A household appliance maker with its own production lines and tooling wants a compact robot vacuum cleaner for small flats. The owners have hard floors, short carpets, hair and crumbs, and furniture that a large robot can't pass. The machine must clean unattended, sweep along skirting boards, feel furniture from the front and the flanks, and stop at stairs. It then returns to an existing dock, which sends infrared homing beams.

Owners must be able to empty the dust and free the brushes of hair without tools. The maker wants the working units built and tested separately before final assembly. Use is indoors, at 5 to 35 °C, in dust.

| Target or limit | Value |
|---|---|
| Yearly volume | 60,000 |
| Body in plan, soft bristles apart | at most 280 x 280 mm |
| Height on the floor | at most 105 mm |
| Mass with battery | at most 2.6 kg |
| Supply and cleaning power | 18 V, 44 W |
| Running time at that power | 1 h |
| Recharge from the dock's 24 V | within 4 h |
| Travel speed | at least 0.25 m/s |
| Dust capacity | at least 0.2 L |
| Suction with the inlet closed | 3 kPa |
| Sweeping reach past the body's widest point | at least 20 mm each side |
| Door strips to cross | 5 mm high |
| Dock contacts (fixed) | two, facing down, 63.2 mm between centres, 99 mm ahead of the body's centre, 14.5 mm above the floor |
| Safety | IEC 60335-2-2 |

The designer's answer:

**What the floor and the hour demand**

1. **Energy.** One hour at 44 W takes 44 Wh. Five 18650 cells in series give 5 x 3.6 = 18 V, and at 2.5 Ah they hold 45 Wh. The pack measures 97 x 66.5 x 19.5 mm.

2. **Grip.** At 2.3 kg the machine weighs 22.6 N. A 66 mm wheel that climbs a 5 mm strip meets it at arccos(28/33) = 32°, so it needs a friction of about 0.62. I assume 0.75 for a TPE tyre, which leaves little for drag. The tyres must therefore carry most of the weight.

**Fitting a wide brush into a 250 mm body**

3. **The brush goes behind the wheels.** Between the wheel wells there are 109 mm. Two 7.7 mm bearing blocks would leave a brush of about 93 mm. Behind the wheels it can be 133 mm long, and the dust case stands right above it, so the duct is short. The battery goes to the front and balances them.

4. **The fan lies down between the wheels.** Its housing is 64 mm across and 37 mm long. Upright, it would need 64 mm fore and aft, but battery bay and dust well leave 52 mm. Above the bay only 33 mm of height remain. Lying down, it also faces the filter directly.

**Keeping the tyres loaded**

5. **Straight struts, not swing arms.** With a 60 mm arm pivoted at axle height, 6 N of traction would add or remove 6 x 33/60 = 3.3 N of tyre load. A straight slider avoids that. It travels 18 mm down and 2 mm up on greased guides 43 mm long, filled nylon on acetal.

6. **The spring stands over the tyre's running band**, so that it doesn't cock the slider.
   - Wire 0.7 mm, outside diameter 11.8 mm, 8 active coils: 81,500 x 0.7⁴/(8 x 11.1³ x 8) = 0.224 N/mm.
   - From 43 mm free to 14.5 mm fitted it gives 6.4 N.
   - The wheel unit adds an estimated 1.6 N, so the two tyres carry 16 N, or 71% of the weight. The rest keeps caster and rear rollers down.

**Driving within the wheel's width**

7. **Reducer.** An 18:48 spur pair and an 18:1 cycloid stage give 48:1. Spur gears alone would need two more pairs of about 4:1, each some 5 mm wide, inboard, where the case stands only 3.4 mm from the battery bay's wall. Two acetal discs take 7.5 mm inside the otherwise empty wheel.
   - Speed: 4,900/48 = 102 rpm, or 0.35 m/s. Near the end of the charge, 15 V still gives about 0.28 m/s. A 16:50 pair on the same centres would push 17% harder, but give only 0.24 m/s there and miss the target.
   - Peak torque: 0.009 x 48 x 0.8 = 0.35 N m. The tyre slips at 0.75 x 8 x 0.033 = 0.20 N m.
   - Rated torque: 0.077 N m, or 2.3 N of push per wheel.
   - Hub, hub cap and carrier are of glass-filled PBT, because swelling would spoil their bearing seats. The wheel runs on bearings of 35 x 44 x 5 and 10 x 15 x 4 mm.

**Bringing dirt to the mouth**

8. **Main brush.** Pile, bristles and rubber blades share a spiral core. Two timing belts reduce 5.4:1 and turn it at 1,300 rpm. The rated 0.032 N m gives 1.8 N at its 18 mm radius. The belt's pulley runs between two bushes, which pass the pull into the housing rather than the removable cover.

9. **Side brushes.** Two worm stages give 64:1 from an upright motor and turn the brush at 159 rpm. Their efficiency is only about 0.25. The peak of 0.062 N m gives about 1 N at the tips. The tufts reach 86 + 65 - 125 = 26 mm past the body.

10. **Suction.** The 52 mm impeller at 20,000 rpm has a tip speed of 54 m/s. The ideal closed pressure is 1.2 x 54.5² = 3.6 kPa. A small open impeller reaches perhaps 0.6 of that, about 2.1 kPa. Reaching 3 kPa takes some 24,000 rpm: 0.6 x 1.2 x 65.3² = 3.1 kPa. That needs about 1.7 times the fan's power, 47 W instead of 27 W, and would cut the run to 45/64 h, or 42 minutes. I keep the hour for normal cleaning at 20,000 rpm, so the fan has a boost setting at 24,000 rpm. Its 50 W motor is wound to reach that speed even at 15 V, where it draws 3.1 A, and its inverter is rated for peaks of 8 A. The boost's pressure, heat and noise have to be tested. Bars guard the impeller's eye, and the fan runs only while a reed sensor sees the dust case.

**Feeling furniture, stairs and dock**

11. **Bumper.** It slides 3 mm on two pins. A push on a flank turns it about the far pin and trips the near switch alone. Polycarbonate takes the knocks.

12. **Sensors.** Three floor sensors guard nose and wheels, and a fourth the tail. Five range sensors are to look through a dark band in the bumper, and paired receivers to home on the dock; their places are set, but the parts aren't in the model yet. Brass pads lie at the dock's contact places.

13. **Wiring.** Most leads run between two stacked boards to keyed plugs. Each wheel's leads have a slack loop for the strut, and the battery's loop lets the pack come out before it is unplugged.

**Making 60,000 a year**

- Housings, covers, gears and pulleys: injection moulded. They need draft, rounded inside corners, and edges that lean 3° where mould halves shut on each other.
- ABS for the body; polycarbonate for bumper, lid and dust case; acetal for most sliding and toothed parts; glass-filled nylon for fan and gear cases.
- Wheel bearings' seats in PBT: milled after moulding. Worm wheels: hobbed from moulded blanks.
- Shafts: cold headed, then ground where they run in ball bearings or bronze bushes. Worms: turned brass.
- Contact pads: stamped and nickel plated. Springs: coiled.
- Seals and pads: die-cut foam. Brush blades: pressed nitrile rubber.
- Bought: motors, bearings, belts, battery pack, switches, magnets, filter element, bristle and pile strips, screws.

**Assembly and service**

1. Build and test the wheel units, side drives, brush head and fan.
2. Fit contacts, sensors and switches to the chassis.
3. Add brush head, wheel units, arches, side drives and fan.
4. Fit bumper and springs, then both boards.
5. Close the upper shell; add keypad, dust case, lid and top panel.
6. Turn the machine over; fit battery and bottom cover.
7. Insert main brush, lint roller, brush cover and side brushes.

The owner lifts out the dust case under the lid, opens two latches for the main brush, and pulls the side brushes off their snaps. Four screws free the bottom cover and give access to the battery.

**Check against the brief**

- Volume: processes chosen for 60,000; cost not worked out.
- Plan: met, 250 x 250 mm. Height: met, 92 mm.
- Mass: not shown. 2.3 kg is the specified figure; the pieces' masses have to be added up.
- Supply: met, 18 V. Power: to be tested. The drives should take 2.37 A x 18 V = 43 W and the electronics about 1 W, which leaves no margin; any excess must come off the fan's speed.
- Running time: to be tested. 45/44 gives 61 minutes when new, with no reserve for ageing, so cells of 3 Ah are needed: 54/44 h, or 74 minutes, and 3.3 h of charging before the taper.
- Recharge: to be tested. 2.5 Ah/0.9 A = 2.8 h, plus the final taper.
- Speed: met, 0.35 m/s at 18 V and about 0.28 m/s at 15 V, near the end of the charge.
- Dust: met, about 0.24 L.
- Suction: to be tested. Boost should reach 3.1 kPa, with hardly any margin, and takes the machine to 64 W. Normal cleaning at 44 W stays at about 2.1 kPa, short of the target. The maker has yet to say whether the boost may count; otherwise the fan must be redrawn.
- Sweeping reach: met, 26 mm.
- Door strips: to be tested. The brush head is fixed to the chassis with its sole 3 mm above the floor, so it relies on its ramp, its rollers and the struts. Before release, the push this takes has to be worked out against the tyres' grip of 0.75 x 16 = 12 N; if that falls short, the ramp must be flatter.
- Short carpets: to be tested. Their drag has to stay below the wheels' rated push of 2 x 2.3 = 4.6 N.
- Dock contacts: met, 2 x 31.6 = 63.2 mm apart, 99 mm ahead and 15 - 0.5 = 14.5 mm above the floor.
- Stairs, touch sensing, wall following and homing: to be tested, the last two once their sensors have been added.
- Emptying and brush cleaning without tools: met.
- Separately built working units: met.
- Temperature, dust and IEC 60335-2-2: to be tested.

design.py (build123d, millimetres) builds the pieces and their assembly, and ends with product, the parts list, where each made piece names the folder of its shop programs. Its other words: bodies: what moves as one, the first standing still; joins: how the copies of a body hold; joints: a tree, each at 0 in the pose drawn; stops: copies that meet at the end of a range; couples: gears, screws, belts and cables; followers: pushed along until they touch; rolls: how it runs on the floor; springs: their two ends; cables: drawn only; order: each copy with the way it comes from, and how far; show: about six seconds of the product at work; along: threaded on before the wire is fixed; yearly: how many are made in a year; spec: the ratings, loads, sizes and flows of such a product; drives: what moves each axis; tools: tool points with their payload. Part 1 of 5:

FILE: design.py
"""Compact robot vacuum, standing on its wheels: the nose points to -y, its left side is +x."""
import math
from functools import cache

from build123d import *


# Body
RADIUS, HEIGHT = 125, 92
NOSE_R, SHOULDER_R, FLANK_R = 170, 30, 300
SKIN, WALL, THIN = 2.6, 2, 1.6
GAP = 0.3  # between mouldings
COVE, RIB_COVE = 1, 0.5  # inside corners of mouldings: between walls, and at the roots of ribs and lips
SHUT_OFF, GATE_ROOM = 3, 0.6  # lean of the edges along which a mould's halves shut on each other; room over a gate's vestige
PRESS, FILLED_PRESS = 0.04, 0.03  # interference on the diameter in plastics, and of thin pins in glass-filled nylon
KNURL_STEP = 0.3  # a knurled end is so much thinner than its shaft, and passes through the bearings
BELLY_Z, TAIL_Z, RIM_Z = 12, 15, 22
SEAM_Y, SWITCH_SEAM_Y = 21.5, -27
DECK_Z, FRONT_DECK_Z = 16, 19.4  # underside of the chassis behind the bottom cover

# Screws for plastics: shank, pilot hole, clearance hole, boss
BIG, BIG_PILOT, BIG_CLEAR, BIG_BOSS = 2.9, 2.3, 3.2, 6.2
SMALL, SMALL_PILOT, SMALL_CLEAR, SMALL_BOSS = 2.2, 1.75, 2.4, 4.6
TINY, TINY_PILOT, TINY_BOSS = 1.8, 1.45, 4.2

# Underside
WELL = [(54.5, -39, 1), (102.5, -39, 2.5), (102.5, 31, 2.5), (69.5, 31, 0), (69.5, 14.5, 0), (54.5, 14.5, 1)]
COVER = [(72, -92, 4), (72, -54, 0), (73.5, -52.5, 0), (73.5, -40, 3), (54.2, -40, 0), (54.2, 14.8, 0), (69.5, 14.8, 0), (69.5, 30, 0),
         (66.8, 30, 0), (66.8, 26.5, 0), (52.7, 26.5, 0), (52.7, 22, 0)]
HEAD = [(97, 31, 0), (97, 59.5, 2), (79, 80, 20), (62, 93, 10), (51, 100, 3)]  # opening for the brush head
COVER_SCREWS, COVER_SINK = [(68, -47), (44.7, 11.8)], 2.4
TAIL_SCREW, TAIL_POST_Z = (28, 108), 27
PAD_AT, PAD_W, PAD_L, PAD_T, PAD_Z = (31.6, -99), 12.6, 12, 0.5, 15
PAD_LEG_W, PAD_CORNER, PAD_TAB_X = 8.4, 1.8, 3
PAD_RECESS = [(19, -116, 0), (53, -110, 0), (42, -81, 7), (23, -81, 6)]
FLOOR_SENSORS = [((0, -111), 0), ((103.7, -51), 90), ((-103.7, -51), -90)]
CELL_W, CELL_L, CELL_PITCH, SENSOR_Z, SENSOR_H = 8.4, 7.8, 9.6, 21, 5.5
TAIL_WINDOW_Y, TAIL_WINDOW_W, TAIL_WINDOW_L = 109, 28, 9.6
LENS_EAR_Y, SHADE_T, TAIL_EAR_X, TAIL_EAR_Z, TAIL_PANE = 7.3, 1.2, 16.6, 22.3, 1.4
SWITCH_AT, SWITCH_Z, BOOT_LIP, PLAQUE, PLAQUE_AT = (-111, -3), 19.3, 0.5, (8.6, 4.8), (3, 13.2)
SWITCH_RECESS = [(-101, -22, 0), (-101, 13, 0), (-112, 13, 2), (-122, 4, 0), (-122, -10, 0), (-110, -22, 2)]
LABEL = [(26, -70.5, 2), (48.5, -70.5, 2), (48.5, -23, 0), (44, -18.5, 0), (26, -18.5, 1)]
GRILLE = [(24.3, -45.2, 2.5), (24.3, -13.3, 2), (33.8, -13.3, 2.5), (33.8, 3.3, 2.5), (24.3, 3.3, 2), (24.3, 14.3, 2.5)]
SLOT_Y, SLOT_PITCH, SLOT_W = -37.3, 4.87, 2.9
SLOTS = [(5.8, 17.3), *[(5.8, 22.3)] * 2, *[(11.2, 22.3)] * 4, *[(5.8, 22.3)] * 3]
EXHAUST_X, EXHAUST_Y = 23, (-40, 10.5)

# Caster and rollers
CASTER_Y, CASTER_TRAIL, CASTER_TURN = -74, 15.5, 10
CASTER_RECESS_D, CASTER_BEVEL, CASTER_BRIM_Z, CASTER_ROOF_Z, FORK_Z, FORK_SLOPE = 44.5, 1.5, 14, 17.5, 3, 23
CASTER_SOCKET_Z, STEM_D, STEM_L, CASTER_RIB_Y, CASTER_RIB_Z = (15, 24), 4, 18, 5.5, 26.8
ROLLER_D, ROLLER_W, ROLLER_HUB_D, ROLLER_HUB_W, PIN_D, ROLLER_PIN_L = 16, 6, 12, 8.6, 3, 16
ROLLER_RIDGE, RIDGE_W = 0.5, 2  # round the hub; it keys the tread, which doesn't bond to acetal
PIN_NECK = 2.75  # the gap through which a roller's pin snaps into its seat
SUPPORT_AT = (86, 38.5)

# Drive wheel: places along its axle, from the robot's middle
WHEEL_Y, WHEEL_D, TRAVEL, BUMP_TRAVEL = -4.5, 66, 18, 2
AXLE_Z = WHEEL_D / 2
TYRE_X, TYRE_W, BAND, LUGS, RIM_D = 74, 20, (4.5, 10), 20, 58
CASE_X, CASE_W, CASE_FRONT, CASE_REAR, CASE_BOTTOM, CASE_TOP = 55.5, 14.7, -32, 18, -19.5, 38
CASE_FACETS = [(CASE_FRONT, -13.5, 4), (-24, -18, 6), (-11.5, CASE_BOTTOM, 6), (1.5, CASE_BOTTOM, 6), (12.5, -14.5, 6), (CASE_REAR, -5, 6)]
CARRIER_X, CARRIER_T = CASE_X + CASE_W, 1.8
CASE_SCREWS, CASE_SCREW_SINK = [(-28.2, -12.2), (-15.5, 34.5), (14.5, 34.5)], 0.5
WHEEL_MOTOR_X, WHEEL_MOTOR_D, WHEEL_MOTOR_L, WHEEL_MOTOR_PITCH = 60, 32, 19.5, 17
SPUR_MODULE, PINION_TEETH, GEAR_TEETH, GEAR_X = 0.6, 18, 48, 64
MOTOR_RISE = SPUR_MODULE * (PINION_TEETH + GEAR_TEETH) / 2
RING_PINS, RING_R, RING_PIN_R, THROW, CYCLOID_PLAY = 18, 23, 2.2, 0.9, 0.15
DISC_X, DISC_T, DISC_PITCH, CAM_SHOULDER_D = 80, 3.5, 4, 9
JOURNAL_TO = DISC_X - 0.4
CARRIER_PINS, CARRIER_PIN_R, CARRIER_PIN_D, CARRIER_PIN_X, CARRIER_PIN_L = 4, 13, 4, 78.5, 10
WHEEL_BEARING_X, CAP_X, OUTER_BEARING_X, HUB_CAP_X, HUB_SCREW_R = 73, 87.9, 91.6, 92.1, 24.6
INPUT_X, INPUT_L, INPUT_BEARING_X, WHEEL_MOTOR_FLAT = 63, 28, 70.2, 1.5
ANVIL_W, ANVIL_GAP = 2.8, 0.2  # a rib behind the input shaft backs it while the eccentric and the cap's bearing are pressed on
WHEEL_BEARING, OUTER_BEARING, CAM_BEARING, SHAFT_BEARING = (35, 44, 5), (10, 15, 4), (8, 12, 3.5), (3, 7, 3)
LIGHT_PRESS = 0.02  # on the diameter, for the wheel bearing's thin inner ring, which stands still
JOURNAL_R, RACE_R, SEAT_STOCK = (WHEEL_BEARING[0] + LIGHT_PRESS) / 2, WHEEL_BEARING[1] / 2 - PRESS, 0.3  # the wheel bearings' seats are skimmed after moulding
CAP_RACE_R, SNAP_WIRE = (OUTER_BEARING[1] - 2 * PRESS) / 2, 0.8
SNAP_RING_X = OUTER_BEARING_X + OUTER_BEARING[2] + SNAP_WIRE / 2
WHEEL_RATIO = RING_PINS * GEAR_TEETH / PINION_TEETH

# Strut
STRUT_X, RAIL, RAIL_PLAY, CHEEK_FROM, CHEEK_TO = 62, 3, 0.12, 4, 47  # rails and cheeks are greased
STRUT_STOP_Z = AXLE_Z + CHEEK_FROM - TRAVEL
STRUT_FOOT_Z, STRUT_FEET, STRUT_HALF, BRIDGE_Z = 25, (-42, 28), 4.6, 84
SPRING_X = TYRE_X + sum(BAND) / 2  # the spring stands plumb over the tyre's running band, so that it doesn't cock the slider
SPRING_SEAT, STRUT_SPRING_D, STRUT_WIRE, SPRING_PEG_H, SHELF_HALF, STRUT_WEB = 36.5, 11.8, 0.7, 4, 7, 1.8
STRUT_SPRING_L = BRIDGE_Z - AXLE_Z - SPRING_SEAT
STRUT_COILS, STRUT_SPRING_FREE = 8, 43  # active coils and free length: the tyres carry most of the weight, and the tail stays down on its rollers
DROP_SWITCH_X, DROP_SWITCH_AT, DROP_LUG_Y = 51.5, (26.6, 8.9), 33  # the lug meets the lever in the last 2.5 of the strut's travel
SWITCH_T, SWITCH_HOLES = 5.8, 6.5
ARCH_X, ARCH_HALF, ARCH_TOP, ARCH_EAR = (74.2, 102.5), 34.3, 69, (108, 25)

# Side brushes
SIDE_AT, SIDE_TURNS = (86, -81.5), (30, 280)
SIDE_HUB_D, SIDE_HUB_Z, SIDE_ROOF_Z, SIDE_SHAFT_D, SIDE_FLATS, SIDE_BARB, SIDE_PRONG_Z, SIDE_COLLAR_R = 20.5, 13.4, 18.5, 5.5, 4, 0.3, 22, 4.3
TUFT_FROM, TUFT_TO, TUFT_Z, TUFT_SLOPE, TUFT_D = 12, 65, 11.3, 13, 3
TUFT_T = 1.2
TUFT_DIP = (TUFT_TO - TUFT_FROM) * math.tan(math.radians(TUFT_SLOPE)) + TUFT_T / 2 - TUFT_Z  # the floor bends the tips up so far
WORM_MODULE, WORM_STARTS, WORM_D, WORM_L, WORM_WHEEL_TEETH, WORM_WHEEL_W, WORM_SHAFT_D = 0.8, 2, 6.4, 10, 16, 3.5, 2
WORM_BORE, CROSS_SHAFT_Y, CROSS_SHAFT_L = 25.4 * 5 / 64, -8.3, 36  # the worms are pressed onto knurls
WORM_ANGLE = math.degrees(math.asin(WORM_STARTS * WORM_MODULE / WORM_D))
WORM_LEAD = math.pi * WORM_D * math.tan(math.radians(WORM_ANGLE))
WORM_WHEEL_D = WORM_MODULE * WORM_WHEEL_TEETH / math.cos(math.radians(WORM_ANGLE))
WORM_CENTRES, WORM_BACKLASH = (WORM_D + WORM_WHEEL_D) / 2, 0.15
GEARBOX_Z, GEARBOX_HALF, SIDE_MOTOR_Y, SIDE_MOTOR_L, SIDE_MOTOR_PITCH = 32, 9.8, 19, 32, 12.4  # worms and bearings run in grease
GEARBOX_EARS, GEARBOX_PEGS, GEARBOX_PEG_D, GEARBOX_TIE = [(12.6, 15), (-20, -3)], [(12.6, 21), (-19, 3)], 2, (-5, 33)
SIDE_RATIO = (WORM_WHEEL_TEETH / WORM_STARTS) ** 2

# Brush head
BRUSH_Y, BRUSH_D, BRUSH_L, BRUSH_TWIST, BRUSH_TURN, PILE_TURN, BRISTLE_TURN = 55, 36, 133, -160, 18, 0, 90
BRUSH_DIP, BLADE_DIP, COMB_DIP, LINT_DIP = 1.2, 0.2, 1, 0.4  # bristles and blades bend so far on the floor, bristles and lint roller on their combs
BRUSH_Z = BRUSH_D / 2 - BRUSH_DIP
CUP_R, CUP_L, CUP_T = 11.4, 2, 1.2  # the plugs' rims, which lap over the feet of the rows
CORE_D, CORE_BORE, FLUTES, FLUTE_R, FLUTE_DEPTH, AXLE_D = 22, 16, 8, 4.5, 0.9, 4
CORE_L, KEY_L = BRUSH_L - 2 * GATE_ROOM, 1.9  # the plugs stop on their keys, clear of the gate on the core's end
MOUTH_X, MOUTH_Y, BAR_X, BAR_W, SOLE_Z = 68, (42.5, 67.5), 30.6, 2.5, 3
SCOOPS, SCOOP_Y, FRAME_X, WING_Z, COVER_TOP_Z = (15.3, 46), 33.5, 75, 4.2, 13.9
FLANGE_Z, TUNNEL_Y, TUNNEL_Z, BAY_Z = 14, (34.5, 73.6), 38, 24
THROAT_X, THROAT_Y, THROAT_Z = 20, (51, 65), 40.8
BLOCK_X, BLOCK_T, BLOCK_W, BUSH_L = 70.7, 7.7, 12, 6
DRIVER_X, DRIVER_W, DRIVER_TIP, BRUSH_TILT = 64.75, 8.4, 61.4, 10
LATCH_X, LATCH_Y, LATCH_W, LATCH_SEAT_Z = 73.3, 69.6, 6.8, 8
FABRIC_Y, FABRIC_D, FABRIC_L, FABRIC_T, FABRIC_CORE_WALL, FABRIC_PIN_L, END_X = 85, 20, 107, 1.5, 1.5, 16, 54.7
STRIP_W, STRIP_L = 5, 40
HEAD_EARS, HEAD_EAR_X, HEAD_EAR_Z = [(46, 27.5), (46, 105)], (42, 50), 25

# Belt drive of 2 mm pitch
BELT_PITCH, BELT_W, BELT_LAND = 2, 4, 0.254
SMALL_TEETH, LARGE_TEETH, BRUSH_TEETH, FIRST_BELT, SECOND_BELT = 14, 44, 24, 54, 47
BELT_CASE_X, BELT_CASE_W, BELT_CASE_BACK, BRUSH_MOTOR_X, PULLEY_X, PULLEY_W, PULLEY_FLANGE = 77.6, 15.8, 1.8, 83, 80.4, 5, 1
OUTER_BUSH_X, SADDLE_NECK = PULLEY_X + PULLEY_W + GAP, 0.2  # the brush's pulley runs between two bushes; the outer one snaps into a saddle
BRUSH_MOTOR_D, BRUSH_MOTOR_L, BRUSH_MOTOR_PITCH, BRUSH_MOTOR_WALL, BRUSH_MOTOR_FLAT = 27.7, 32.6, 16, 1.5, 1.8
BELT_FEET, BELT_FOOT_X, BELT_FOOT_Z = (-10, 7.4), 73.8, 33
COMPOUND_PIN_L, PIN_SINK = 20, 2.8
BELT_EARS = [(-18.6, 11.5), (15.8, -16.7)]
BRUSH_RATIO = LARGE_TEETH * BRUSH_TEETH / SMALL_TEETH**2

# Fan and dust case
FAN_Y, FAN_Z, FAN_D, FAN_L, IMPELLER_D, EYE_D, BLADES = -18, 54, 64, 37, 52, 24, 9
FAN_EAR_X, FAN_MOUNT, FAN_MOUNT_Z, FAN_SEAT_Z = 34.6, (38.5, 26), 42, 20.5
OUTLET_X, OUTLET_Y, GUARD_BARS, GUARD_T = 14, (-14, 6), (-6.4, -0.6, 5.2), 1.2
GROMMET_HOLE, GROMMET_T, GROMMET_H, FAN_LEAD_R, FAN_PAD_Y = 6, 1.5, 4.5, 13, -8
FILTER_W, FILTER_H, FILTER_T, FILTER_Z, FILTER_FLANGE, FILTER_GRID, FILTER_TILT = 56, 30, 8, 62, 1.2, 1.2, 5
SEAL_W, SEAL_T, SEAL_SQUEEZE, FUNNEL_LESS = 3, 3, 0.85, 0.5  # open-cell sealing foam, 5 kPa at that squeeze (2 to 3 N a seal); the fan's funnel is so much smaller than the filter all round
BIN = [(-66, 35.6, 4), (43.3, 35.6, 4), (43.3, 101, 8), (32, 108.7, 8), (-32, 108.7, 10), (-66, 88.5, 10)]
BIN_Z, BIN_TOP, BIN_COVER_Z, BIN_PLAY, CHIMNEY_H, BIN_GATE = 43, 85.1, 86.5, 0.6, 18, (-10, 80)
HOOK_Y, HOOK_W, HOOK_T, HOOK_Z, HOOK_BARB, HOOK_GROOVE, HOOK_TAB = 66, 12, 1.4, 77, 0.6, 4.6, 3
REED_AT, REED_Z, REED, REED_HOLES, REED_FLANGE = (-35, 80), 34.6, (23, 14, 6), 14, 3
BIN_MAGNET_AT = (REED_AT[0] + 6, REED_AT[1] + 7)  # over one end of the reed

# Battery, boards, bumper and top
BAY_X, BAY_Y, BAY_ROOF_Z, PACK, PACK_Z = 49.5, (-92.2, -23.5), 51, (97, 66.5, 19.5), 28.5
PACK_PAD_X, PACK_PAD_T, PLUG_WINDOW = 36.8, 4, (-18, 16, -72, -37)
BOARD_T, POWER_Z, CONTROL_Z = 1.6, 57, 77
POWER_POSTS, CONTROL_POSTS = [(44, -86), (44, -30)], [(44, -58), (-44, -58), (0, -78)]
POWER_BOARD = [(24, -108, 6), (53, -100, 4), (53, -64, 1), (38.5, -64, 3), (38.5, -52, 3), (53, -52, 1), (53, -22, 2), (6, -22, 1), (6, -31, 2)]
CONTROL_BOARD = [(40, -96, 3), (53, -83, 3), (53, 10, 2), (30, 10, 2), (30, -45, 3)]
SENSOR_BOARD = (20, 9.6, 1)
# Keyed headers: pitch, length beyond the outer pins, width, height, height with the plug in
HEADERS = {"PH": (2, 3.9, 4.5, 6, 8), "XH": (2.5, 4.9, 5.75, 7, 9.8), "VH": (3.96, 3.9, 8.5, 9.4, 16.5)}
SOCKETS = {  # on the power board: series, ways, place, turn
    "fan": ("XH", 3, (14, -37), 0), "main switch": ("VH", 2, (-15, -28), 0), "brush motor": ("PH", 2, (49.4, -38.5), 90),
    "pads": ("PH", 2, (-33, -87), 0), "front sensor": ("PH", 3, (33, -87), 0), "tail sensor": ("PH", 3, (-40, -41), 90), "case sensor": ("PH", 2, (-49.4, -38.5), 90),
    "link": ("PH", 4, (-22, -64), 0),
    **{f"{hand} {name}": ("PH", ways, (side * x, y), turn) for side, hand in ((1, "left"), (-1, "right")) for name, ways, x, y, turn in (
        ("wheel", 6, 31, -25.6, 0), ("drop switch", 2, 49.4, -47, 90), ("sensor", 3, 49.4, -69.5, 90), ("side motor", 2, 49.4, -78.5, 90), ("bumper switch", 2, 49.4, -93.5, 90))},
}
LINK_AT = (-22, -86)  # under the control board
RANGE_SENSORS = [((-35, -97.5), -50), ((-16, -102.5), 0), ((0, -102.5), 0), ((16, -102.5), 0), ((35, -97.5), 50)]  # place, and turn from straight ahead; the outer two follow walls
PACK_SOCKET = (-10, -40)  # middle pin of a side-entry VH header under the power board, which is reached from the battery bay
BUMPER_TRAVEL, BUMPER_END_Y, LIP_Z, BUMPER_Z, BUMPER_POST_Z = 3, 16.7, 22.2, (24, 83.7), 68
BUMPER_SWING, BUMPER_SIDE_ROOM = 1.3, 3  # a push on a flank or shoulder turns it so many degrees about the far pin, and trips the near switch
BUMPER_SCREWS, BUMPER_CLEAR = [(68.1, -102.9), (103.5, -80.5), (114.2, -46)], 2.9  # the wide holes take up what bumper and lip shrink apart
BUMPER_PIN, BUMPER_SWITCH, BUMPER_SWITCH_Z, STRIKER_Y = (44, -106), (57, -97.5), 24.5, -106.5
BUMPER_SPRING_X, BUMPER_SPRING_Y, BUMPER_SPRING_D, BUMPER_WIRE = 18, (-112, -95), 5.6, 0.45
WINDOW_X, WINDOW_Z = 64, (54, 78)
HOMING_AT, REMOTE_AT, REMOTE_D = (7, -92), (0, -86), 12  # infrared receivers: a pair that looks ahead, and one that looks up
SHELL_Z, SHELL_END_Y, SHELL_WALL, SHELL_DRAFT, CAP_Z, TOP_Z, TOP_WALL, TOP_R = 21, 22.6, 3, 2.5, 84, 90, 3.4, 116
SKIRT_INSET, SKIRT_Z = 12.5, 44
SHELL_POST, SHELL_POST_Z = (59.5, -70), 70
HINGE_Y, HINGE_Z, HINGE_X, HINGE_PIN_D, HINGE_PIN_L, HINGE_PIN_OUT, HINGE_BAR, LID_OPEN = 28, 88.3, 80, 3, 20, 5, 1.8, 100
CATCH_AT, CATCH_Z, MAGNET_D, MAGNET_T = (73, 80), 87, 8, 3
FINGER_W, FINGER_Y, FINGER_Z = 30, 112.2, 76  # scoop under the lid's rear edge
KEYS, KEY_Y, SOUNDER_AT = [(-22, 11), (0, 17), (22, 11)], -58, (41, -30)


# ---------------------------------------------------------------- sketches and features

def pair(*points):
    """Each point and its mirror image across the middle."""
    return [(side * x, y) for x, y in points for side in (1, -1)]


def flipped(points, side=-1):
    return [(side * x, *rest) for x, *rest in points]


def whole(half):
    """A symmetric outline from its +x half."""
    return [*half, *flipped(half)[::-1]]


def polar(r, degrees):
    return r * math.cos(math.radians(degrees)), r * math.sin(math.radians(degrees))


def lean(height, draft=1):
    return height * math.tan(math.radians(draft))


def poly(points, grow=0):
    """A face through corners (x, y) or (x, y, radius), grown all round."""
    if sum(a[0] * b[1] - a[1] * b[0] for a, b in zip(points, [*points[1:], points[0]])) < 0:
        points = points[::-1]
    corners, runs = [Vector(p[0], p[1]) for p in points], []
    for k, corner in enumerate(corners):
        come, go = (corner - corners[k - 1]).normalized(), (corners[(k + 1) % len(corners)] - corner).normalized()
        turn = math.atan2(come.cross(go).Z, come.dot(go))
        out = Vector(come.Y + go.Y, -come.X - go.X).normalized()
        corner = corner + out * (grow / math.cos(turn / 2))
        r = points[k][2] if len(points[k]) > 2 else 0
        r = r and max(r + (grow if turn > 0 else -grow), 0.2)
        back, bulge = r * abs(math.tan(turn / 2)), math.copysign(r / math.cos(turn / 2) - r, turn)
        runs.append((corner - come * back, corner - out * bulge, corner + go * back) if r else (corner,))
    edges = []
    for run, following in zip(runs, [*runs[1:], runs[0]]):
        edges += [Edge.make_three_point_arc(*run)] if len(run) > 1 else []
        edges += [Edge.make_line(run[-1], following[0])] if (run[-1] - following[0]).length > 1e-6 else []
    return Face(Wire(edges))


def rect(x0, x1, y0, y1, r=0, grow=0):
    return poly([(x0, y0, r), (x1, y0, r), (x1, y1, r), (x0, y1, r)], grow)


def rects(x0, x1, y0, y1, r=0):
    """A rectangle on each side of the middle."""
    return [rect(x0, x1, y0, y1, r), rect(-x1, -x0, y0, y1, r)]


def centred(width, length, at=(0, 0), r=0, turn=0):
    return Pos(*at) * Rot(0, 0, turn) * rect(-width / 2, width / 2, -length / 2, length / 2, r)


def circle(d, at=(0, 0)):
    return Pos(*at) * Face(Wire.make_circle(d / 2))


def arcs(points):
    """A face bounded by arcs: each starts at an even point of the list and passes through the next."""
    return Face(Wire([Edge.make_three_point_arc(*[points[(k + j) % len(points)] for j in range(3)]) for k in range(0, len(points), 2)]))


def pad(faces, z0, z1, draft=0, on=Plane.XY, mode=Mode.ADD):
    """Extrudes faces from z0 to z1 above the plane, narrowing by the draft."""
    faces = faces if isinstance(faces, list) else [faces]
    extrude([on.offset(z0) * face for face in faces], amount=abs(z1 - z0), dir=on.z_dir * (1 if z1 > z0 else -1), taper=draft, mode=mode)


def pocket(faces, z0, z1, draft=0, on=Plane.XY):
    pad(faces, z0, z1, draft, on, Mode.SUBTRACT)


def boss(points, d, z0, z1, draft=0, on=Plane.XY, mode=Mode.ADD):
    """Round posts from z0 to z1, of diameter d at z1 and wider at z0 by the draft."""
    height, root = abs(z1 - z0), d / 2 + lean(abs(z1 - z0), draft)
    with Locations(*[on.location * Location((x, y, z0), (0 if z1 > z0 else 180, 0, 0)) for x, y in points]):
        if draft:
            Cone(root, d / 2, height, align=(Align.CENTER, Align.CENTER, Align.MIN), mode=mode)
        else:
            Cylinder(root, height, align=(Align.CENTER, Align.CENTER, Align.MIN), mode=mode)


def bore(points, d, z0, z1, draft=0, on=Plane.XY):
    boss(points, d, z0, z1, draft, on, Mode.SUBTRACT)


def pilot(points, d, mouth, floor):
    """Holes for screws that cut their own thread: drafted, and of diameter d where the thread grips."""
    bore(points, d - 2 * lean(abs(floor - mouth) - 2.5, 0.6), mouth, floor, 0.6)


def turned(profile, at=(0, 0), mode=Mode.ADD):
    """Revolves a profile of (radius, z) about the upright through a point."""
    revolve(Pos(*at) * (Plane.XZ * poly(profile)), Axis((*at, 0), (0, 0, 1)), mode=mode)


def seat(d, mouth, floor, at=(0, 0)):
    """A bore with a lead-in at its mouth."""
    step = math.copysign(0.3, floor - mouth)
    turned([(0, mouth), (d / 2 + 0.3, mouth), (d / 2, mouth + step), (d / 2, floor), (0, floor)], at, Mode.SUBTRACT)


def layers(*steps, mode=Mode.ADD):
    """Lofts straight from face to face; each step is (face, z)."""
    loft([Pos(0, 0, z) * face for face, z in steps], ruled=True, mode=mode)


def trough(section, half, z, draft, mode=Mode.ADD):
    """Draws a side view across the robot; it is 2 * half long at height z, and its ends lean inward above that by the draft."""
    with BuildPart(mode=Mode.PRIVATE) as bar:
        pad(section, -half - 5, half + 5, on=ALONG_X)
        pad(poly(whole([(half + lean(z, draft), 0), (half - lean(HEIGHT - z, draft), HEIGHT)])), -RADIUS, RADIUS, on=ALONG_Y, mode=Mode.INTERSECT)
    add(bar.part, mode=mode)


def level(builder, *heights):
    """The edges that lie flat at these heights."""
    return [edge for edge in builder.edges() if any(all(abs((edge @ t).Z - z) < 1e-4 for t in (0, 0.4, 1)) for z in heights)]


def cove(builder, radius, edges):
    """Rounds those of the edges that are inside corners."""
    faces, corners = {}, []
    for face in builder.faces():
        for edge in face.edges():
            faces.setdefault(edge, []).append(face)
    for edge in edges:
        a, b = (faces[edge][k].normal_at(edge @ 0.5) for k in (0, -1))
        if a.get_angle(b) > 35 and builder.part.is_inside(edge @ 0.5 + (a - b) * 0.02):
            corners.append(edge)
    fillet(corners, radius)


def twisted(face, length, degrees):
    """The face, which lies at the middle of the length, drawn along z while it turns."""
    return Solid.extrude_linear_with_rotation(Location((0, 0, -length / 2), (0, 0, -degrees / 2)) * face, (0, 0, -length / 2), (0, 0, length), degrees)


MIDDLE = [(0, 0)]
ALONG_X = Plane.YZ  # sketch in y and z
ALONG_Y = Plane.XZ  # sketch in x and z; its heights run toward the nose


def outline(inset=0):
    """The body's plan: a round back, two flanks, two shoulders and the nose."""
    nose, flank = Vector(0, NOSE_R - RADIUS), Vector(RADIUS - FLANK_R, 0)
    a, b, apart = NOSE_R - SHOULDER_R, FLANK_R - SHOULDER_R, (nose - flank).length
    swing = math.degrees(math.acos((b * b + apart**2 - a * a) / (2 * b * apart)))
    shoulder = flank + (nose - flank).normalized().rotate(Axis.Z, -swing) * b
    front, side = (shoulder - nose).normalized(), (shoulder - flank).normalized()
    half = [shoulder + front * (SHOULDER_R - inset), shoulder + (front + side).normalized() * (SHOULDER_R - inset), shoulder + side * (SHOULDER_R - inset),
            flank + (side + Vector(1, 0)).normalized() * (FLANK_R - inset), Vector(RADIUS - inset, 0)]
    half = [(p.X, p.Y) for p in half]
    return arcs([*half, (0, RADIUS - inset), *flipped(half)[::-1], (0, inset - RADIUS)])


def involute(module, teeth, backlash, helix=0):
    """A gear's section of 20 degrees pressure angle, with a tooth on +x."""
    slant = math.cos(math.radians(helix))
    pitch, angle = module * teeth / slant / 2, math.atan(math.tan(math.radians(20)) / slant)
    base, root, tip = pitch * math.cos(angle), pitch - 1.25 * module, pitch + module
    roll = lambda r: math.tan(math.acos(base / r)) - math.acos(base / r)
    half = lambda r: math.degrees(math.pi / 2 / teeth - backlash / 2 / pitch + roll(pitch) - roll(max(r, base)))
    start, edges = max(base, root), []
    for k in range(teeth):
        at = lambda r, side, k=k: polar(r, k * 360 / teeth + side * half(r))
        flank = [start, (start + tip) / 2, tip]
        edges += [Edge.make_line(at(root, -1), at(start, -1)), Edge.make_line(at(start, 1), at(root, 1))] if start > root else []
        edges += [Edge.make_three_point_arc(*[at(r, -1) for r in flank]), Edge.make_line(at(tip, -1), at(tip, 1)),
                  Edge.make_three_point_arc(*[at(r, 1) for r in flank[::-1]]), Edge.make_line(at(root, 1), at(root, -1, k + 1))]
    face = Face(Wire(edges))
    return face if face.normal_at().Z > 0 else -face


# ---------------------------------------------------------------- chassis and underside

@cache
def dish(rear, depth, top):
    """The front or rear half of the underside, or the surface that lies so deep inside it."""
    rings = [(11, TAIL_Z), (4, 18.5), (2.3, SHELL_Z)] if rear else [(22, BELLY_Z), (4.5, 20.3)]
    shifts = [(0.5, 1), (0.65, 0.85), (0.95, 0.5)] if rear else [(0.5, 1), (1, 0.85)]
    rings = [(inset + depth * inward, z + depth * up) for (inset, z), (inward, up) in zip(rings, shifts)]
    with BuildPart() as half:
        layers(*[(outline(inset), z) for inset, z in rings], (outline(rings[-1][0]), top))
    return half.part


@cache
def underside(depth, top):
    """The body's lower skin with its ramp and its recesses for pads, side brushes and switch, as a solid up to top."""
    far, seam = RADIUS + 5, SEAM_Y - depth
    with BuildPart() as rear:
        add(dish(True, depth, top + 2))
        pad(rect(-far, far, SEAM_Y + depth, far), 0, HEIGHT, mode=Mode.INTERSECT)
    with BuildPart() as skin:
        add(dish(False, depth, top))
        pad(poly(whole([(far, -far), (far, seam), (112 - depth / 2, seam), (96 - depth / 2, seam + 16)])), 0, HEIGHT, mode=Mode.INTERSECT)
        add(rear.part)
        if depth:
            with BuildPart() as between:
                add(dish(False, depth + 0.1, top - 0.5))
                add(dish(True, depth + 0.1, top - 0.5), mode=Mode.INTERSECT)
                pad(rect(-far, far, seam - 1, SEAM_Y + depth + 1), 0, HEIGHT, mode=Mode.INTERSECT)
            add(between.part)
        for side in (1, -1):
            recess = flipped(PAD_RECESS, side)
            layers((poly(recess, 5 + depth * 0.4), BELLY_Z - 1 + depth), (poly(recess, depth * 0.4), PAD_Z + depth), mode=Mode.SUBTRACT)
            turned([(0, 11), (22.8 + depth * 2.1, 11), (12 + depth * 0.75, 17 + depth * 0.8), (11.5 + depth * 0.85, SIDE_ROOF_Z + depth), (0, SIDE_ROOF_Z + depth)],
                   (side * SIDE_AT[0], SIDE_AT[1]), Mode.SUBTRACT)
        layers((poly(SWITCH_RECESS, 2 + depth), BELLY_Z - 1), (poly(SWITCH_RECESS, depth), SWITCH_Z + depth), mode=Mode.SUBTRACT)
    return skin.part


@cache
def lower_skin():
    with BuildPart() as skin:
        add(underside(0, RIM_Z))
        add(underside(SKIN, RIM_Z + 4), mode=Mode.SUBTRACT)
    return skin.part


def cover_plan(grow=0):
    return (poly(whole(COVER), grow) + circle(CASTER_RECESS_D + 5 + 2 * grow, (0, CASTER_Y))).face()


def sensor_cells():
    return [Pos(*at) * Rot(0, 0, turn) * centred(CELL_W, CELL_L, (side * CELL_PITCH / 2, 0), 0.4) for at, turn in FLOOR_SENSORS for side in (1, -1)]


def chassis_openings():
    """The wheel wells and the opening for the brush head, 1 below the belly; they narrow upward, and have their sizes where they leave the underside."""
    head = whole([(HEAD[0][0], HEAD[0][1] - 0.4, 0), *HEAD[1:]])
    return [*[poly(flipped(WELL, side), lean(1, SHUT_OFF)) for side in (1, -1)], poly(head, lean(TAIL_Z - BELLY_Z + 1, SHUT_OFF))]


def panel_openings():
    """For the tail window and the main switch."""
    return [centred(TAIL_WINDOW_W, TAIL_WINDOW_L, (0, TAIL_WINDOW_Y), 0.5), centred(8.5, 13.5, SWITCH_AT)]


STRUT_SCREWS = pair(*[(STRUT_X, WHEEL_Y + y) for y in STRUT_FEET])
ARCH_SCREWS = pair(*[(ARCH_EAR[0], WHEEL_Y + way * ARCH_EAR[1]) for way in (1, -1)])
GEARBOX_SCREWS = pair(*[(SIDE_AT[0] + x, SIDE_AT[1] + y) for x, y in GEARBOX_EARS])
SWITCH_PEGS, SWITCH_SCREWS = (pair((BUMPER_SWITCH[0] + way * SWITCH_HOLES / 2, BUMPER_SWITCH[1])) for way in (1, -1))
LENS_SCREWS = [(x + dx, y + dy) for (x, y), turn in FLOOR_SENSORS for dx, dy in [polar(LENS_EAR_Y, turn + 90)]]
TAIL_EAR = (TAIL_EAR_X, TAIL_WINDOW_Y)
BUMPER_SPRING_Z = BUMPER_Z[0] + BUMPER_SPRING_D / 2 + 0.1


def make_chassis():
    foot, deck, roof, edge = BELLY_Z + 0.5, DECK_Z + WALL, BAY_ROOF_Z + SKIN, GAP + WALL
    front = [(72, -92, 4), (72, -56, 0)]
    with BuildPart() as bay:  # of the battery
        pad(rect(-BAY_X, BAY_X, *BAY_Y, 1.5), DECK_Z, BAY_ROOF_Z, 1)
        fillet(level(bay, BAY_ROOF_Z), 0.8)
    with BuildPart() as chassis:
        # deck behind the bottom cover, with the battery bay and the exhaust duct
        pad(cover_plan(edge), foot, deck, 1)
        pad(poly(whole(front), edge - 0.2), deck, FRONT_DECK_Z + WALL)
        pad(rect(-69, 69, 20, 30.8), foot, deck)
        boss([(0, CASTER_Y)], CASTER_RECESS_D + 9, deck, RIM_Z + 0.5, 1)
        pad(rect(-BAY_X, BAY_X, *BAY_Y, 1.5, SKIN), foot, roof, 1)
        pad(rect(-EXHAUST_X, EXHAUST_X, BAY_Y[1] - 1, EXHAUST_Y[1], 1, WALL), deck, FAN_SEAT_Z)
        # collars of the wheel wells: the struts land on the low part, the arches stand on the high part
        pad([*rects(52.6, 69.7, -41.5, -33, 1), *rects(52.6, 69.7, 12, 19.5, 1)], DECK_Z + 1, STRUT_STOP_Z)
        pad(rects(ARCH_X[0], ARCH_X[1] + WALL, -41, 30.5, 1), foot, RIM_Z, 1)
        pad([centred(2 * CELL_PITCH + 2, CELL_L + 3, at, 1, turn) for at, turn in FLOOR_SENSORS], foot, SENSOR_Z, 1)
        # ribs and bosses
        pad([*rects(24.5, 30, -12.9, -11.1), *rects(24.5, 30, 4.1, 5.9), *rects(29.1, 30.9, -21.5, 30), rect(-30, 30, 15.1, 16.9)], deck - 1, RIM_Z - 1, 0.6)
        boss([*pair(*COVER_SCREWS), *STRUT_SCREWS], BIG_BOSS + 0.2, DECK_Z + 1, STRUT_FOOT_Z, 1)
        boss(pair(*HEAD_EARS), BIG_BOSS, DECK_Z, HEAD_EAR_Z, 1)
        boss(ARCH_SCREWS, SMALL_BOSS + 0.4, foot, RIM_Z, 1)
        boss(LENS_SCREWS, SMALL_BOSS + 0.4, foot, SENSOR_Z, 1)
        pad(rect(-SMALL_BOSS / 2, SMALL_BOSS / 2, LENS_SCREWS[0][1], CASTER_Y - CASTER_RECESS_D / 2 - 2), foot, SENSOR_Z - 0.2, 0.6)
        boss([TAIL_EAR], SMALL_BOSS, foot, TAIL_EAR_Z, 1)
        boss(GEARBOX_SCREWS, BIG_BOSS - 0.4, foot, GEARBOX_Z - WALL, 0.6)
        boss(pair(FAN_MOUNT), BIG_BOSS, DECK_Z + 1, FAN_MOUNT_Z, 0.6)
        boss(pair(TAIL_SCREW), 11.6, foot, TAIL_POST_Z, 1)
        boss(pair(SHELL_POST), 10, DECK_Z + 1, SHELL_POST_Z, 0.6)
        boss(pair(*POWER_POSTS), SMALL_BOSS + 0.4, roof - 1, POWER_Z, 1)
        boss(CONTROL_POSTS, SMALL_BOSS - 0.6, roof - 1, CONTROL_Z, 0.6)
        # guide pins, switch pegs and spring seats of the bumper
        boss(pair(BUMPER_PIN), 4, foot, RIM_Z, 1)
        boss(pair(BUMPER_PIN), 4, RIM_Z, RIM_Z + 3)
        pad(rects(BUMPER_PIN[0] - 1, BUMPER_PIN[0] + 1, BUMPER_PIN[1], BUMPER_PIN[1] + 9), foot, RIM_Z - 0.2, 0.6)
        pad([centred(11, 2, at) for at in pair(BUMPER_PIN)], foot, RIM_Z - 0.2, 0.6)
        boss([*SWITCH_PEGS, *SWITCH_SCREWS], TINY_BOSS, foot, BUMPER_SWITCH_Z, 1)
        boss(SWITCH_PEGS, 1.9, BUMPER_SWITCH_Z, BUMPER_SWITCH_Z + 3)
        seat_y, cheek = BUMPER_SPRING_Y[1] - lean(BUMPER_SPRING_Z - foot, 0.6), BUMPER_SPRING_D / 2 + 0.15
        cradle = poly(whole([(cheek, 0), (cheek, -4), (cheek + 1.8, -4), (cheek + 1.8, 2.2)]))
        pad([Pos(x, seat_y) * cradle for x in (BUMPER_SPRING_X, -BUMPER_SPRING_X)], foot, BUMPER_SPRING_Z + 3.5, 0.6)
        pad(rects(BUMPER_SPRING_X - 0.9, BUMPER_SPRING_X + 0.9, seat_y - 4, seat_y + 1), foot, BUMPER_Z[0], 0.6)
        add(underside(1, HEIGHT - 4), mode=Mode.INTERSECT)
        add(lower_skin())
        pad([poly(flipped([(118, 8), (120.4, 8), (123.4, 16), (122.7, 22.3), (117, 22.3)], side)) for side in (1, -1)], 20.3, RIM_Z)  # closes the rim at the bumper's ends
        # rooms and openings
        pocket(cover_plan(GAP + 0.1), BELLY_Z - 1, DECK_Z, 1)
        pocket(poly(whole(front), GAP), DECK_Z, FRONT_DECK_Z, 0.6)
        pocket(poly(whole([(52.8, 21), (52.8, 26.7), (66.9, 26.7), (66.9, 31)])), BELLY_Z - 1, DECK_Z, 1)
        rims = [(53, -41), (70.5, -41), (70.5, -38), (56, -38), (56, 13), (71, 13), (71, 32), (66, 32), (66, 16), (53, 16)]  # here the cover itself rims the wheel wells
        pocket([poly(flipped(rims, side)) for side in (1, -1)], BELLY_Z - 1, DECK_Z, 1)
        bore([(0, CASTER_Y)], CASTER_RECESS_D + 5.2, DECK_Z, RIM_Z - 1.5, 1)
        add(bay.part, mode=Mode.SUBTRACT)
        pocket(rect(-EXHAUST_X, EXHAUST_X, BAY_Y[1] - 1, EXHAUST_Y[1] + 0.5, 1), DECK_Z, FAN_SEAT_Z - WALL)
        pocket(rect(-OUTLET_X, OUTLET_X, *OUTLET_Y, 1), DECK_Z, FAN_SEAT_Z)
        pocket(chassis_openings(), BELLY_Z - 1, RIM_Z + 1, SHUT_OFF)
        pocket(centred(SENSOR_BOARD[0] + 0.8, SENSOR_BOARD[1] + 0.8, FLOOR_SENSORS[0][0], 1), RIM_Z + 1, SENSOR_Z, 1)
        pocket(sensor_cells(), BELLY_Z - 1, SENSOR_Z, 0.6)
        pad([centred(SHADE_T, CELL_L + 1, at, 0, turn) for at, turn in FLOOR_SENSORS], SENSOR_Z, SENSOR_Z + SENSOR_H - 0.1, 0.6)  # walls between lamp and receiver
        pocket(panel_openings(), BELLY_Z, RIM_Z + 1)
        legs = [(x + way * (PAD_W / 2 - 0.6), y) for x, y in pair(PAD_AT) for way in (1, -1)]
        pocket([centred(1.4, PAD_LEG_W + 0.3, at) for at in legs], BELLY_Z, PAD_Z + SKIN)
        pocket(rect(*PLUG_WINDOW, 2), BAY_ROOF_Z, roof)
        bore(pair(SIDE_AT), SIDE_SHAFT_D + 1, BELLY_Z, RIM_Z)
        bore(pair(TAIL_SCREW), 8.4, BELLY_Z, TAIL_POST_Z - WALL, 1)
        bore(pair(SHELL_POST), 6.8, DECK_Z, SHELL_POST_Z - WALL, 0.6)
        bore([*pair(TAIL_SCREW), *pair(SHELL_POST)], BIG_CLEAR, TAIL_POST_Z - WALL, SHELL_POST_Z)
        pilot(pair(*COVER_SCREWS), BIG_PILOT, DECK_Z, STRUT_FOOT_Z)
        pilot([*STRUT_SCREWS, *pair(*HEAD_EARS)], BIG_PILOT, STRUT_FOOT_Z, DECK_Z + 1.3)
        pilot(ARCH_SCREWS, SMALL_PILOT, RIM_Z, DECK_Z + 0.5)
        pilot(LENS_SCREWS, SMALL_PILOT, SENSOR_Z, SENSOR_Z - 5.5)
        pilot([TAIL_EAR], SMALL_PILOT, TAIL_EAR_Z, TAIL_EAR_Z - 5.5)
        pilot(SWITCH_SCREWS, TINY_PILOT, BUMPER_SWITCH_Z, BUMPER_SWITCH_Z - 5)
        pilot(GEARBOX_SCREWS, BIG_PILOT, GEARBOX_Z - WALL, FRONT_DECK_Z + 1)
        pilot(pair(FAN_MOUNT), BIG_PILOT, FAN_MOUNT_Z, deck + 2)
        pilot(pair(*POWER_POSTS), SMALL_PILOT, POWER_Z, BAY_ROOF_Z)
        pilot(CONTROL_POSTS, SMALL_PILOT, CONTROL_Z, CONTROL_Z - 16)
        cove(chassis, RIB_COVE, [edge for edge in level(chassis, deck, FAN_SEAT_Z - WALL, FAN_SEAT_Z, FRONT_DECK_Z + WALL) if edge.length > 30 and abs((edge @ 0.5).X) < SHELL_POST[0] + 6])
        with BuildPart(mode=Mode.PRIVATE) as seams:
            for at in pair(SIDE_AT):
                turned([(0, 11), (23.8, 11), (12.4, 17.4), (11.9, SIDE_ROOF_Z + 0.4), (0, SIDE_ROOF_Z + 0.4)], at)
            pad(rects(COVER[0][0] - 4, SIDE_AT[0] - 4, COVER[0][1] - 0.5, COVER[0][1] + 0.6), 10, RIM_Z, 0.6, mode=Mode.INTERSECT)
        add(seams.part, mode=Mode.SUBTRACT)
        pocket([centred(*PLAQUE, (SWITCH_AT[0] + PLAQUE_AT[0], SWITCH_AT[1] + way * PLAQUE_AT[1]), 1) for way in (1, -1)], SWITCH_Z - 0.1, SWITCH_Z + 0.3)
        pocket(poly([(-103, BELLY_Z - 1), (-103, BELLY_Z + 0.7), (-RADIUS + 4, 21.1), (-RADIUS + 4, BELLY_Z - 1)]), -SWITCH_SEAM_Y - 0.4, -SWITCH_SEAM_Y + 0.4, on=ALONG_Y)
        bore([(0, 117)], 3, BELLY_Z, TAIL_Z + 2.3)
    return chassis.part

def make_bottom_cover():
    top, dome, recess, (socket_low, socket_top) = BELLY_Z + SKIN, CASTER_ROOF_Z + WALL, CASTER_RECESS_D / 2, CASTER_SOCKET_Z
    with BuildPart() as cover:
        pad(cover_plan(4), top - 1, top)
        turned([(0, top - 1), (recess + 2.2, top - 1), (recess + 0.9, dome, WALL), (0, dome)], (0, CASTER_Y))  # over the caster
        cove(cover, COVE, level(cover, top))
        # two beams take the caster's load to the chassis, and stand higher than its stem to keep that from the cells
        for y in (CASTER_Y - CASTER_RIB_Y, CASTER_Y + CASTER_RIB_Y):
            pad(centred(2 * BAY_X - 2, 1.9, (0, y)), BELLY_Z + 0.5, CASTER_RIB_Z, 0.6)
            pad(centred(2 * BAY_X + 8, 1.9, (0, y)), BELLY_Z + 0.5, FRONT_DECK_Z - 0.1, 0.6)
        pad(rects(PACK_PAD_X - 1, PACK_PAD_X + 0.8, CASTER_Y, -30), top, PACK_Z, 0.6)  # ribs that carry the battery
        cove(cover, RIB_COVE, level(cover, top, dome))
        add(underside(1, HEIGHT - 4), mode=Mode.INTERSECT)
        add(lower_skin())
        pad(cover_plan(), 0, HEIGHT, mode=Mode.INTERSECT)
        # caster recess and socket
        turned([(0, top - 1), (recess + 2.2, top - 1), (recess + 0.9, dome, WALL), (4.2, dome), (4.1, socket_top), (0, socket_top)], (0, CASTER_Y))
        turned([(0, BELLY_Z), (recess + CASTER_BEVEL, BELLY_Z), (recess - 0.8, BELLY_Z + 3.2), (recess - 1.1, CASTER_ROOF_Z, COVE), (4.2, CASTER_ROOF_Z), (4.1, socket_low), (0, socket_low)],
               (0, CASTER_Y), Mode.SUBTRACT)
        seat(STEM_D + 0.2, socket_top, BELLY_Z, (0, CASTER_Y))
        cove(cover, COVE, [edge for edge in level(cover, PAD_Z) if abs((edge @ 0.5).X) > PAD_RECESS[0][0]])
        # grille seat
        pad(poly(whole(GRILLE), 1.8), top, BELLY_Z + 2 * THIN)
        pocket([poly(whole(GRILLE), GAP), centred(9, 2.4, (0, 14.8))], BELLY_Z, BELLY_Z + THIN)
        pocket(rect(-EXHAUST_X, EXHAUST_X, *EXHAUST_Y, 1), BELLY_Z, DECK_Z)
        # fins that keep cords and tufts from the wheels
        for side in (1, -1):
            layers((rect(side * 49.8, side * 52.8, -38, 11), BELLY_Z), (rect(side * 50.6, side * 52, -34, 6), BELLY_Z - 6))
            cove(cover, RIB_COVE, cover.edges(Select.LAST))
            layers((centred(2.8, 15, (side * 61.6, -50), 0, side * 35), BELLY_Z), (centred(1.4, 13, (side * 61.6, -50), 0, side * 35), BELLY_Z - 3))
            (x0, y, _), (x1, *_) = COVER[5:7]
            pocket(poly([(y, BELLY_Z), (y + 4.4, BELLY_Z), (y, BELLY_Z + 1.4)]), side * x0, side * x1, on=ALONG_X)  # ramp behind the gear case
        pocket([poly(flipped(LABEL, side)) for side in (1, -1)], BELLY_Z, BELLY_Z + 0.3)
        pocket(rects(27.3, 33.3, -22.1, -20.5), BELLY_Z, top)
        pocket(rects(29.5, 42.5, 19.8, 23), top, BELLY_Z + THIN)  # ledges for the brush cover's tabs
        bore([(0, 19)], 2.6, BELLY_Z, BELLY_Z + 0.4)
        boss(pair(*COVER_SCREWS), 10, top, DECK_Z)
        bore(pair(*COVER_SCREWS), 7.2, BELLY_Z, BELLY_Z + COVER_SINK)
        bore(pair(*COVER_SCREWS), BIG_CLEAR, BELLY_Z, DECK_Z)
    return cover.part


GRILLE_CATCH = 2 * THIN + 0.05


def make_grille():
    with BuildPart() as grille:
        pad(poly(whole(GRILLE)), 0, THIN)
        pocket([slot for k, (x0, x1) in enumerate(SLOTS) for slot in rects(x0, x1, SLOT_Y + k * SLOT_PITCH - SLOT_W / 2, SLOT_Y + k * SLOT_PITCH + SLOT_W / 2, 1)], 0, THIN)
        with BuildSketch(ALONG_Y.offset(6)):  # skid under the fan
            with BuildLine():
                ThreePointArc((-9.3, 0), (0, -1.2), (9.3, 0))
                Line((9.3, 0), (-9.3, 0))
            make_face()
        extrude(amount=18)
        # hooks at both ends
        for edge, way in zip(EXHAUST_Y, (-1, 1)):
            hook = [(-1.3, THIN), (-0.1, THIN), (-0.1, GRILLE_CATCH), (0.4, GRILLE_CATCH), (0.4, 3.6), (-0.4, 4.8), (-1.3, 4.8)]
            pad(poly([(edge + way * y, z) for y, z in hook]), -4, 4, on=ALONG_X)
    return grille.part


def make_muffler():  # open-cell foam behind the grille
    with BuildPart() as foam:
        pad(rect(-EXHAUST_X + 0.2, EXHAUST_X - 0.2, EXHAUST_Y[0] + 1.6, EXHAUST_Y[1] - 1.6, 1), 0, 2)
    return foam.part


PAD_LEG_H = 2 * PAD_T + SKIN
PAD_FLAT_H = PAD_LEG_H - 2 * PAD_T + math.pi * 0.75 * PAD_T + PAD_W / 2 - 2 * PAD_T - PAD_TAB_X


def make_charging_pad(folded=True):
    """Its two legs pass through the chassis and are folded over inside."""
    half, leg, bend = PAD_W / 2, PAD_LEG_W / 2, 2 * PAD_T
    tab = [(half, PAD_LEG_H, bend), (PAD_TAB_X, PAD_LEG_H), (PAD_TAB_X, PAD_LEG_H - PAD_T), (half - PAD_T, PAD_LEG_H - PAD_T, PAD_T)]
    straight = [(half, PAD_FLAT_H), (half - PAD_T, PAD_FLAT_H)]
    with BuildPart() as contact:
        pad(poly(whole([(half - PAD_CORNER, -PAD_L / 2), (half - bend, -leg), (half - bend, leg), (half - PAD_CORNER, PAD_L / 2)])), 0, PAD_T)
        pad(poly(whole([(half, 0, bend), *(tab if folded else straight), (half - PAD_T, PAD_T, PAD_T)])), -leg, leg, on=ALONG_Y)
    return contact.part


def make_sensor_lens():
    """Two cups, for the lamp and the receiver; an opaque wall of the chassis stands in the slot between them."""
    width, length, _ = SENSOR_BOARD
    slot = SHADE_T / 2 + 0.1
    with BuildPart() as lens:
        pad(rects(slot, width / 2 + 0.1, -length / 2 - 0.1, length / 2 + 0.1, 0.8), 0, SENSOR_H, 1)
        pad([centred(CELL_W - 0.4, CELL_L - 0.3, (side * CELL_PITCH / 2, 0), 0.4) for side in (1, -1)], 0, -1.5)
        pad([centred(8, 1.8, (0, length / 2 + 0.65)), rect(-2.4, 2.4, length / 2, LENS_EAR_Y + 2.4, 2.2)], 0, THIN)  # bridge and ear
        bore([(0, LENS_EAR_Y)], SMALL_CLEAR, 0, THIN)
        pocket(rects(slot + 1.1, width / 2 - 1.4, 0.3 - CELL_L / 2, CELL_L / 2 - 0.3, 0.6), SENSOR_H, 1.1, 1)
    return lens.part


def make_tail_window():
    width, length, ear = TAIL_WINDOW_W - GAP, TAIL_WINDOW_L - GAP, TAIL_EAR_Z - TAIL_Z - GAP
    with BuildPart() as window:
        pad(centred(width, length, r=0.5), 0, 3)
        pad(centred(width, length, r=0.5), 3, 6, 1)
        # inside and ear
        pocket(centred(SENSOR_BOARD[0] - 2.5, length - 2.6, r=0.6), 6, TAIL_PANE, 1)
        pocket(rects(10.2, width / 2 - 1.6, 1.3 - length / 2, length / 2 - 1.3, 0.6), 6, TAIL_PANE, 1)
        pad(rect(width / 2 - 1.6, width / 2 + 0.1, -2.6, 2.6), ear, 0, 0.6)
        pad(rect(width / 2 - 1.6, TAIL_EAR_X + 2.6, -2.6, 2.6), ear, ear + THIN)
        bore([(TAIL_EAR_X, 0)], SMALL_CLEAR, ear, ear + THIN)
    return window.part


# ---------------------------------------------------------------- bumper and top

def bumper_wall(inset=0):
    with BuildPart() as wall:
        pad(outline(inset), *BUMPER_Z, 0.7)
    return wall.part


def ahead_of(y, z0, z1):
    """The side view of all that lies ahead of y at z0, its edge leaning forward toward z1."""
    return poly([(-2 * RADIUS, z0), (y, z0), (y - lean(z1 - z0, SHUT_OFF), z1), (-2 * RADIUS, z1)])


def window_opening(grow=0):
    low, high = WINDOW_Z
    return poly(whole([(WINDOW_X + lean(high - low, SHUT_OFF) + grow, low), (WINDOW_X + grow, high)]))


def make_bumper():
    low, high = BUMPER_Z
    with BuildPart() as bumper:
        add(bumper_wall())
        chamfer(bumper.faces().sort_by(Axis.Z)[-1].edges(), 1.5)
        pocket(outline(SHELL_WALL), low, high - SKIN, 0.7)
        cove(bumper, COVE, level(bumper, high - SKIN))
        chamfer(bumper.faces().sort_by(Axis.Z)[0].inner_wires()[0].edges(), RIB_COVE + 0.1)  # lead-in for the lip's spigot, and room for its root
        pocket(outline(SKIRT_INSET - BUMPER_SIDE_ROOM), low, high)
        pad(ahead_of(BUMPER_END_Y, low, high), -RADIUS - 5, RADIUS + 5, on=ALONG_X, mode=Mode.INTERSECT)
        boss(pair(*BUMPER_SCREWS), SMALL_BOSS - 0.2, high, BUMPER_POST_Z, 0.6)
        pilot(pair(*BUMPER_SCREWS), SMALL_PILOT, BUMPER_POST_Z, high - 3)
        pocket(window_opening(), 100, RADIUS + 1, on=ALONG_Y)
    return bumper.part


def make_bumper_window():
    with BuildPart() as window:
        add(bumper_wall())
        add(bumper_wall(SHELL_WALL), mode=Mode.SUBTRACT)
        pad(window_opening(-0.1), 100, RADIUS + 1, on=ALONG_Y, mode=Mode.INTERSECT)
    return window.part


def make_bumper_lip():
    top, cheek, seat_y, (pin_x, pin_y) = BUMPER_Z[0], BUMPER_SPRING_D / 2 + 0.3, BUMPER_SPRING_Y[0], BUMPER_PIN
    shelf = [(12.5, -121), (12.5, seat_y + 4, 1), (38.5, seat_y + 4, 1), (38.5, -101.5, 2), (48.8, -101.5, 1), (48.8, STRIKER_Y), (58, STRIKER_Y, 1), (58, -111), (35, -118)]
    with BuildPart() as lip:
        layers((outline(0.8), LIP_Z), (outline(0), top - 0.9), (outline(0), top))
        pad(outline(SHELL_WALL + 0.05), top, top + 3, 1)  # spigot, on which the bumper's wall bears
        pocket(outline(4.8), top, top + 3)
        cove(lip, RIB_COVE, level(lip, top))
        pocket((outline(4.8) - [poly(flipped(shelf, side)) for side in (1, -1)]).face(), LIP_Z, top + 3)
        pocket(rect(-RADIUS, RADIUS, BUMPER_END_Y, RADIUS), LIP_Z, top + 3)
        bore(pair((SIDE_AT[0] + 0.4, SIDE_AT[1] - BUMPER_TRAVEL)), 20.6, top + 3, LIP_Z, 0.6)  # room for the gearboxes
        # the slots are relieved outboard: a side force goes into the far pin, and the near one slides free
        pocket(rects(pin_x - 2.15, pin_x + 2.7, pin_y - BUMPER_TRAVEL - 2.02, pin_y + 2.02, 2), LIP_Z, top)
        pad(rects(49, 55, STRIKER_Y - 2, STRIKER_Y), top, BUMPER_SWITCH_Z + 5.5, 0.6)
        pad(rects(BUMPER_SPRING_X - cheek - 1.4, BUMPER_SPRING_X + cheek + 1.4, seat_y - 2, seat_y + 3.6), top, BUMPER_SPRING_Z + 3.5, 0.6)
        pocket(rects(BUMPER_SPRING_X - cheek, BUMPER_SPRING_X + cheek, seat_y - 0.04, seat_y + 6), BUMPER_SPRING_Z + 3.5, top, 0.6)
        boss(pair(*BUMPER_SCREWS), 8, LIP_Z, top)
        boss(pair(*BUMPER_SCREWS), 7, top, BUMPER_POST_Z, 0.6)
        bore(pair(*BUMPER_SCREWS), 4.9, LIP_Z, BUMPER_POST_Z - THIN, 0.55)
        bore(pair(*BUMPER_SCREWS), BUMPER_CLEAR, LIP_Z, BUMPER_POST_Z)
        pocket(outline(3.4) & rect(-20, 20, -RADIUS, -100), LIP_Z, LIP_Z + 0.4)  # step at the nose
        bore(pair((110.8, -77.5)), 2.4, LIP_Z, LIP_Z + 0.4)  # dimples on the shoulders
    return lip.part


BIN_FLOOR_Z = BIN_Z - WALL
KEY_PLACES = [(x, KEY_Y) for x, _ in KEYS]


def keypad_plan(grow=0):
    return centred(68 + 2 * grow, 28 + 2 * grow, (0, KEY_Y), 6 + grow)


def dust_well():
    with BuildPart() as well:
        layers((poly(BIN, BIN_PLAY), BIN_Z), (poly(BIN, BIN_PLAY + lean(TOP_Z - BIN_Z)), TOP_Z))
    return well.part


def finger_scoop(grow=0):
    half = FINGER_W / 2
    with BuildPart() as scoop:
        layers((rect(3 - half, half - 3, FINGER_Y + 0.3, RADIUS + 10, 5, grow), FINGER_Z - grow), (rect(-half, half, FINGER_Y, RADIUS + 11, 5, grow), HEIGHT))
    return scoop.part


def fan_window():
    """The opening in the well, which comes down over the fan's funnel and its seal."""
    half = FILTER_W / 2 + SEAL_W + 3.4
    with BuildPart() as window:
        pad(rect(-half, half, HINGE_Y, bin_front(BIN_Z) + 1.6), BIN_FLOOR_Z, FILTER_Z + FILTER_H / 2 + 4.5, SHUT_OFF)
    return window.part
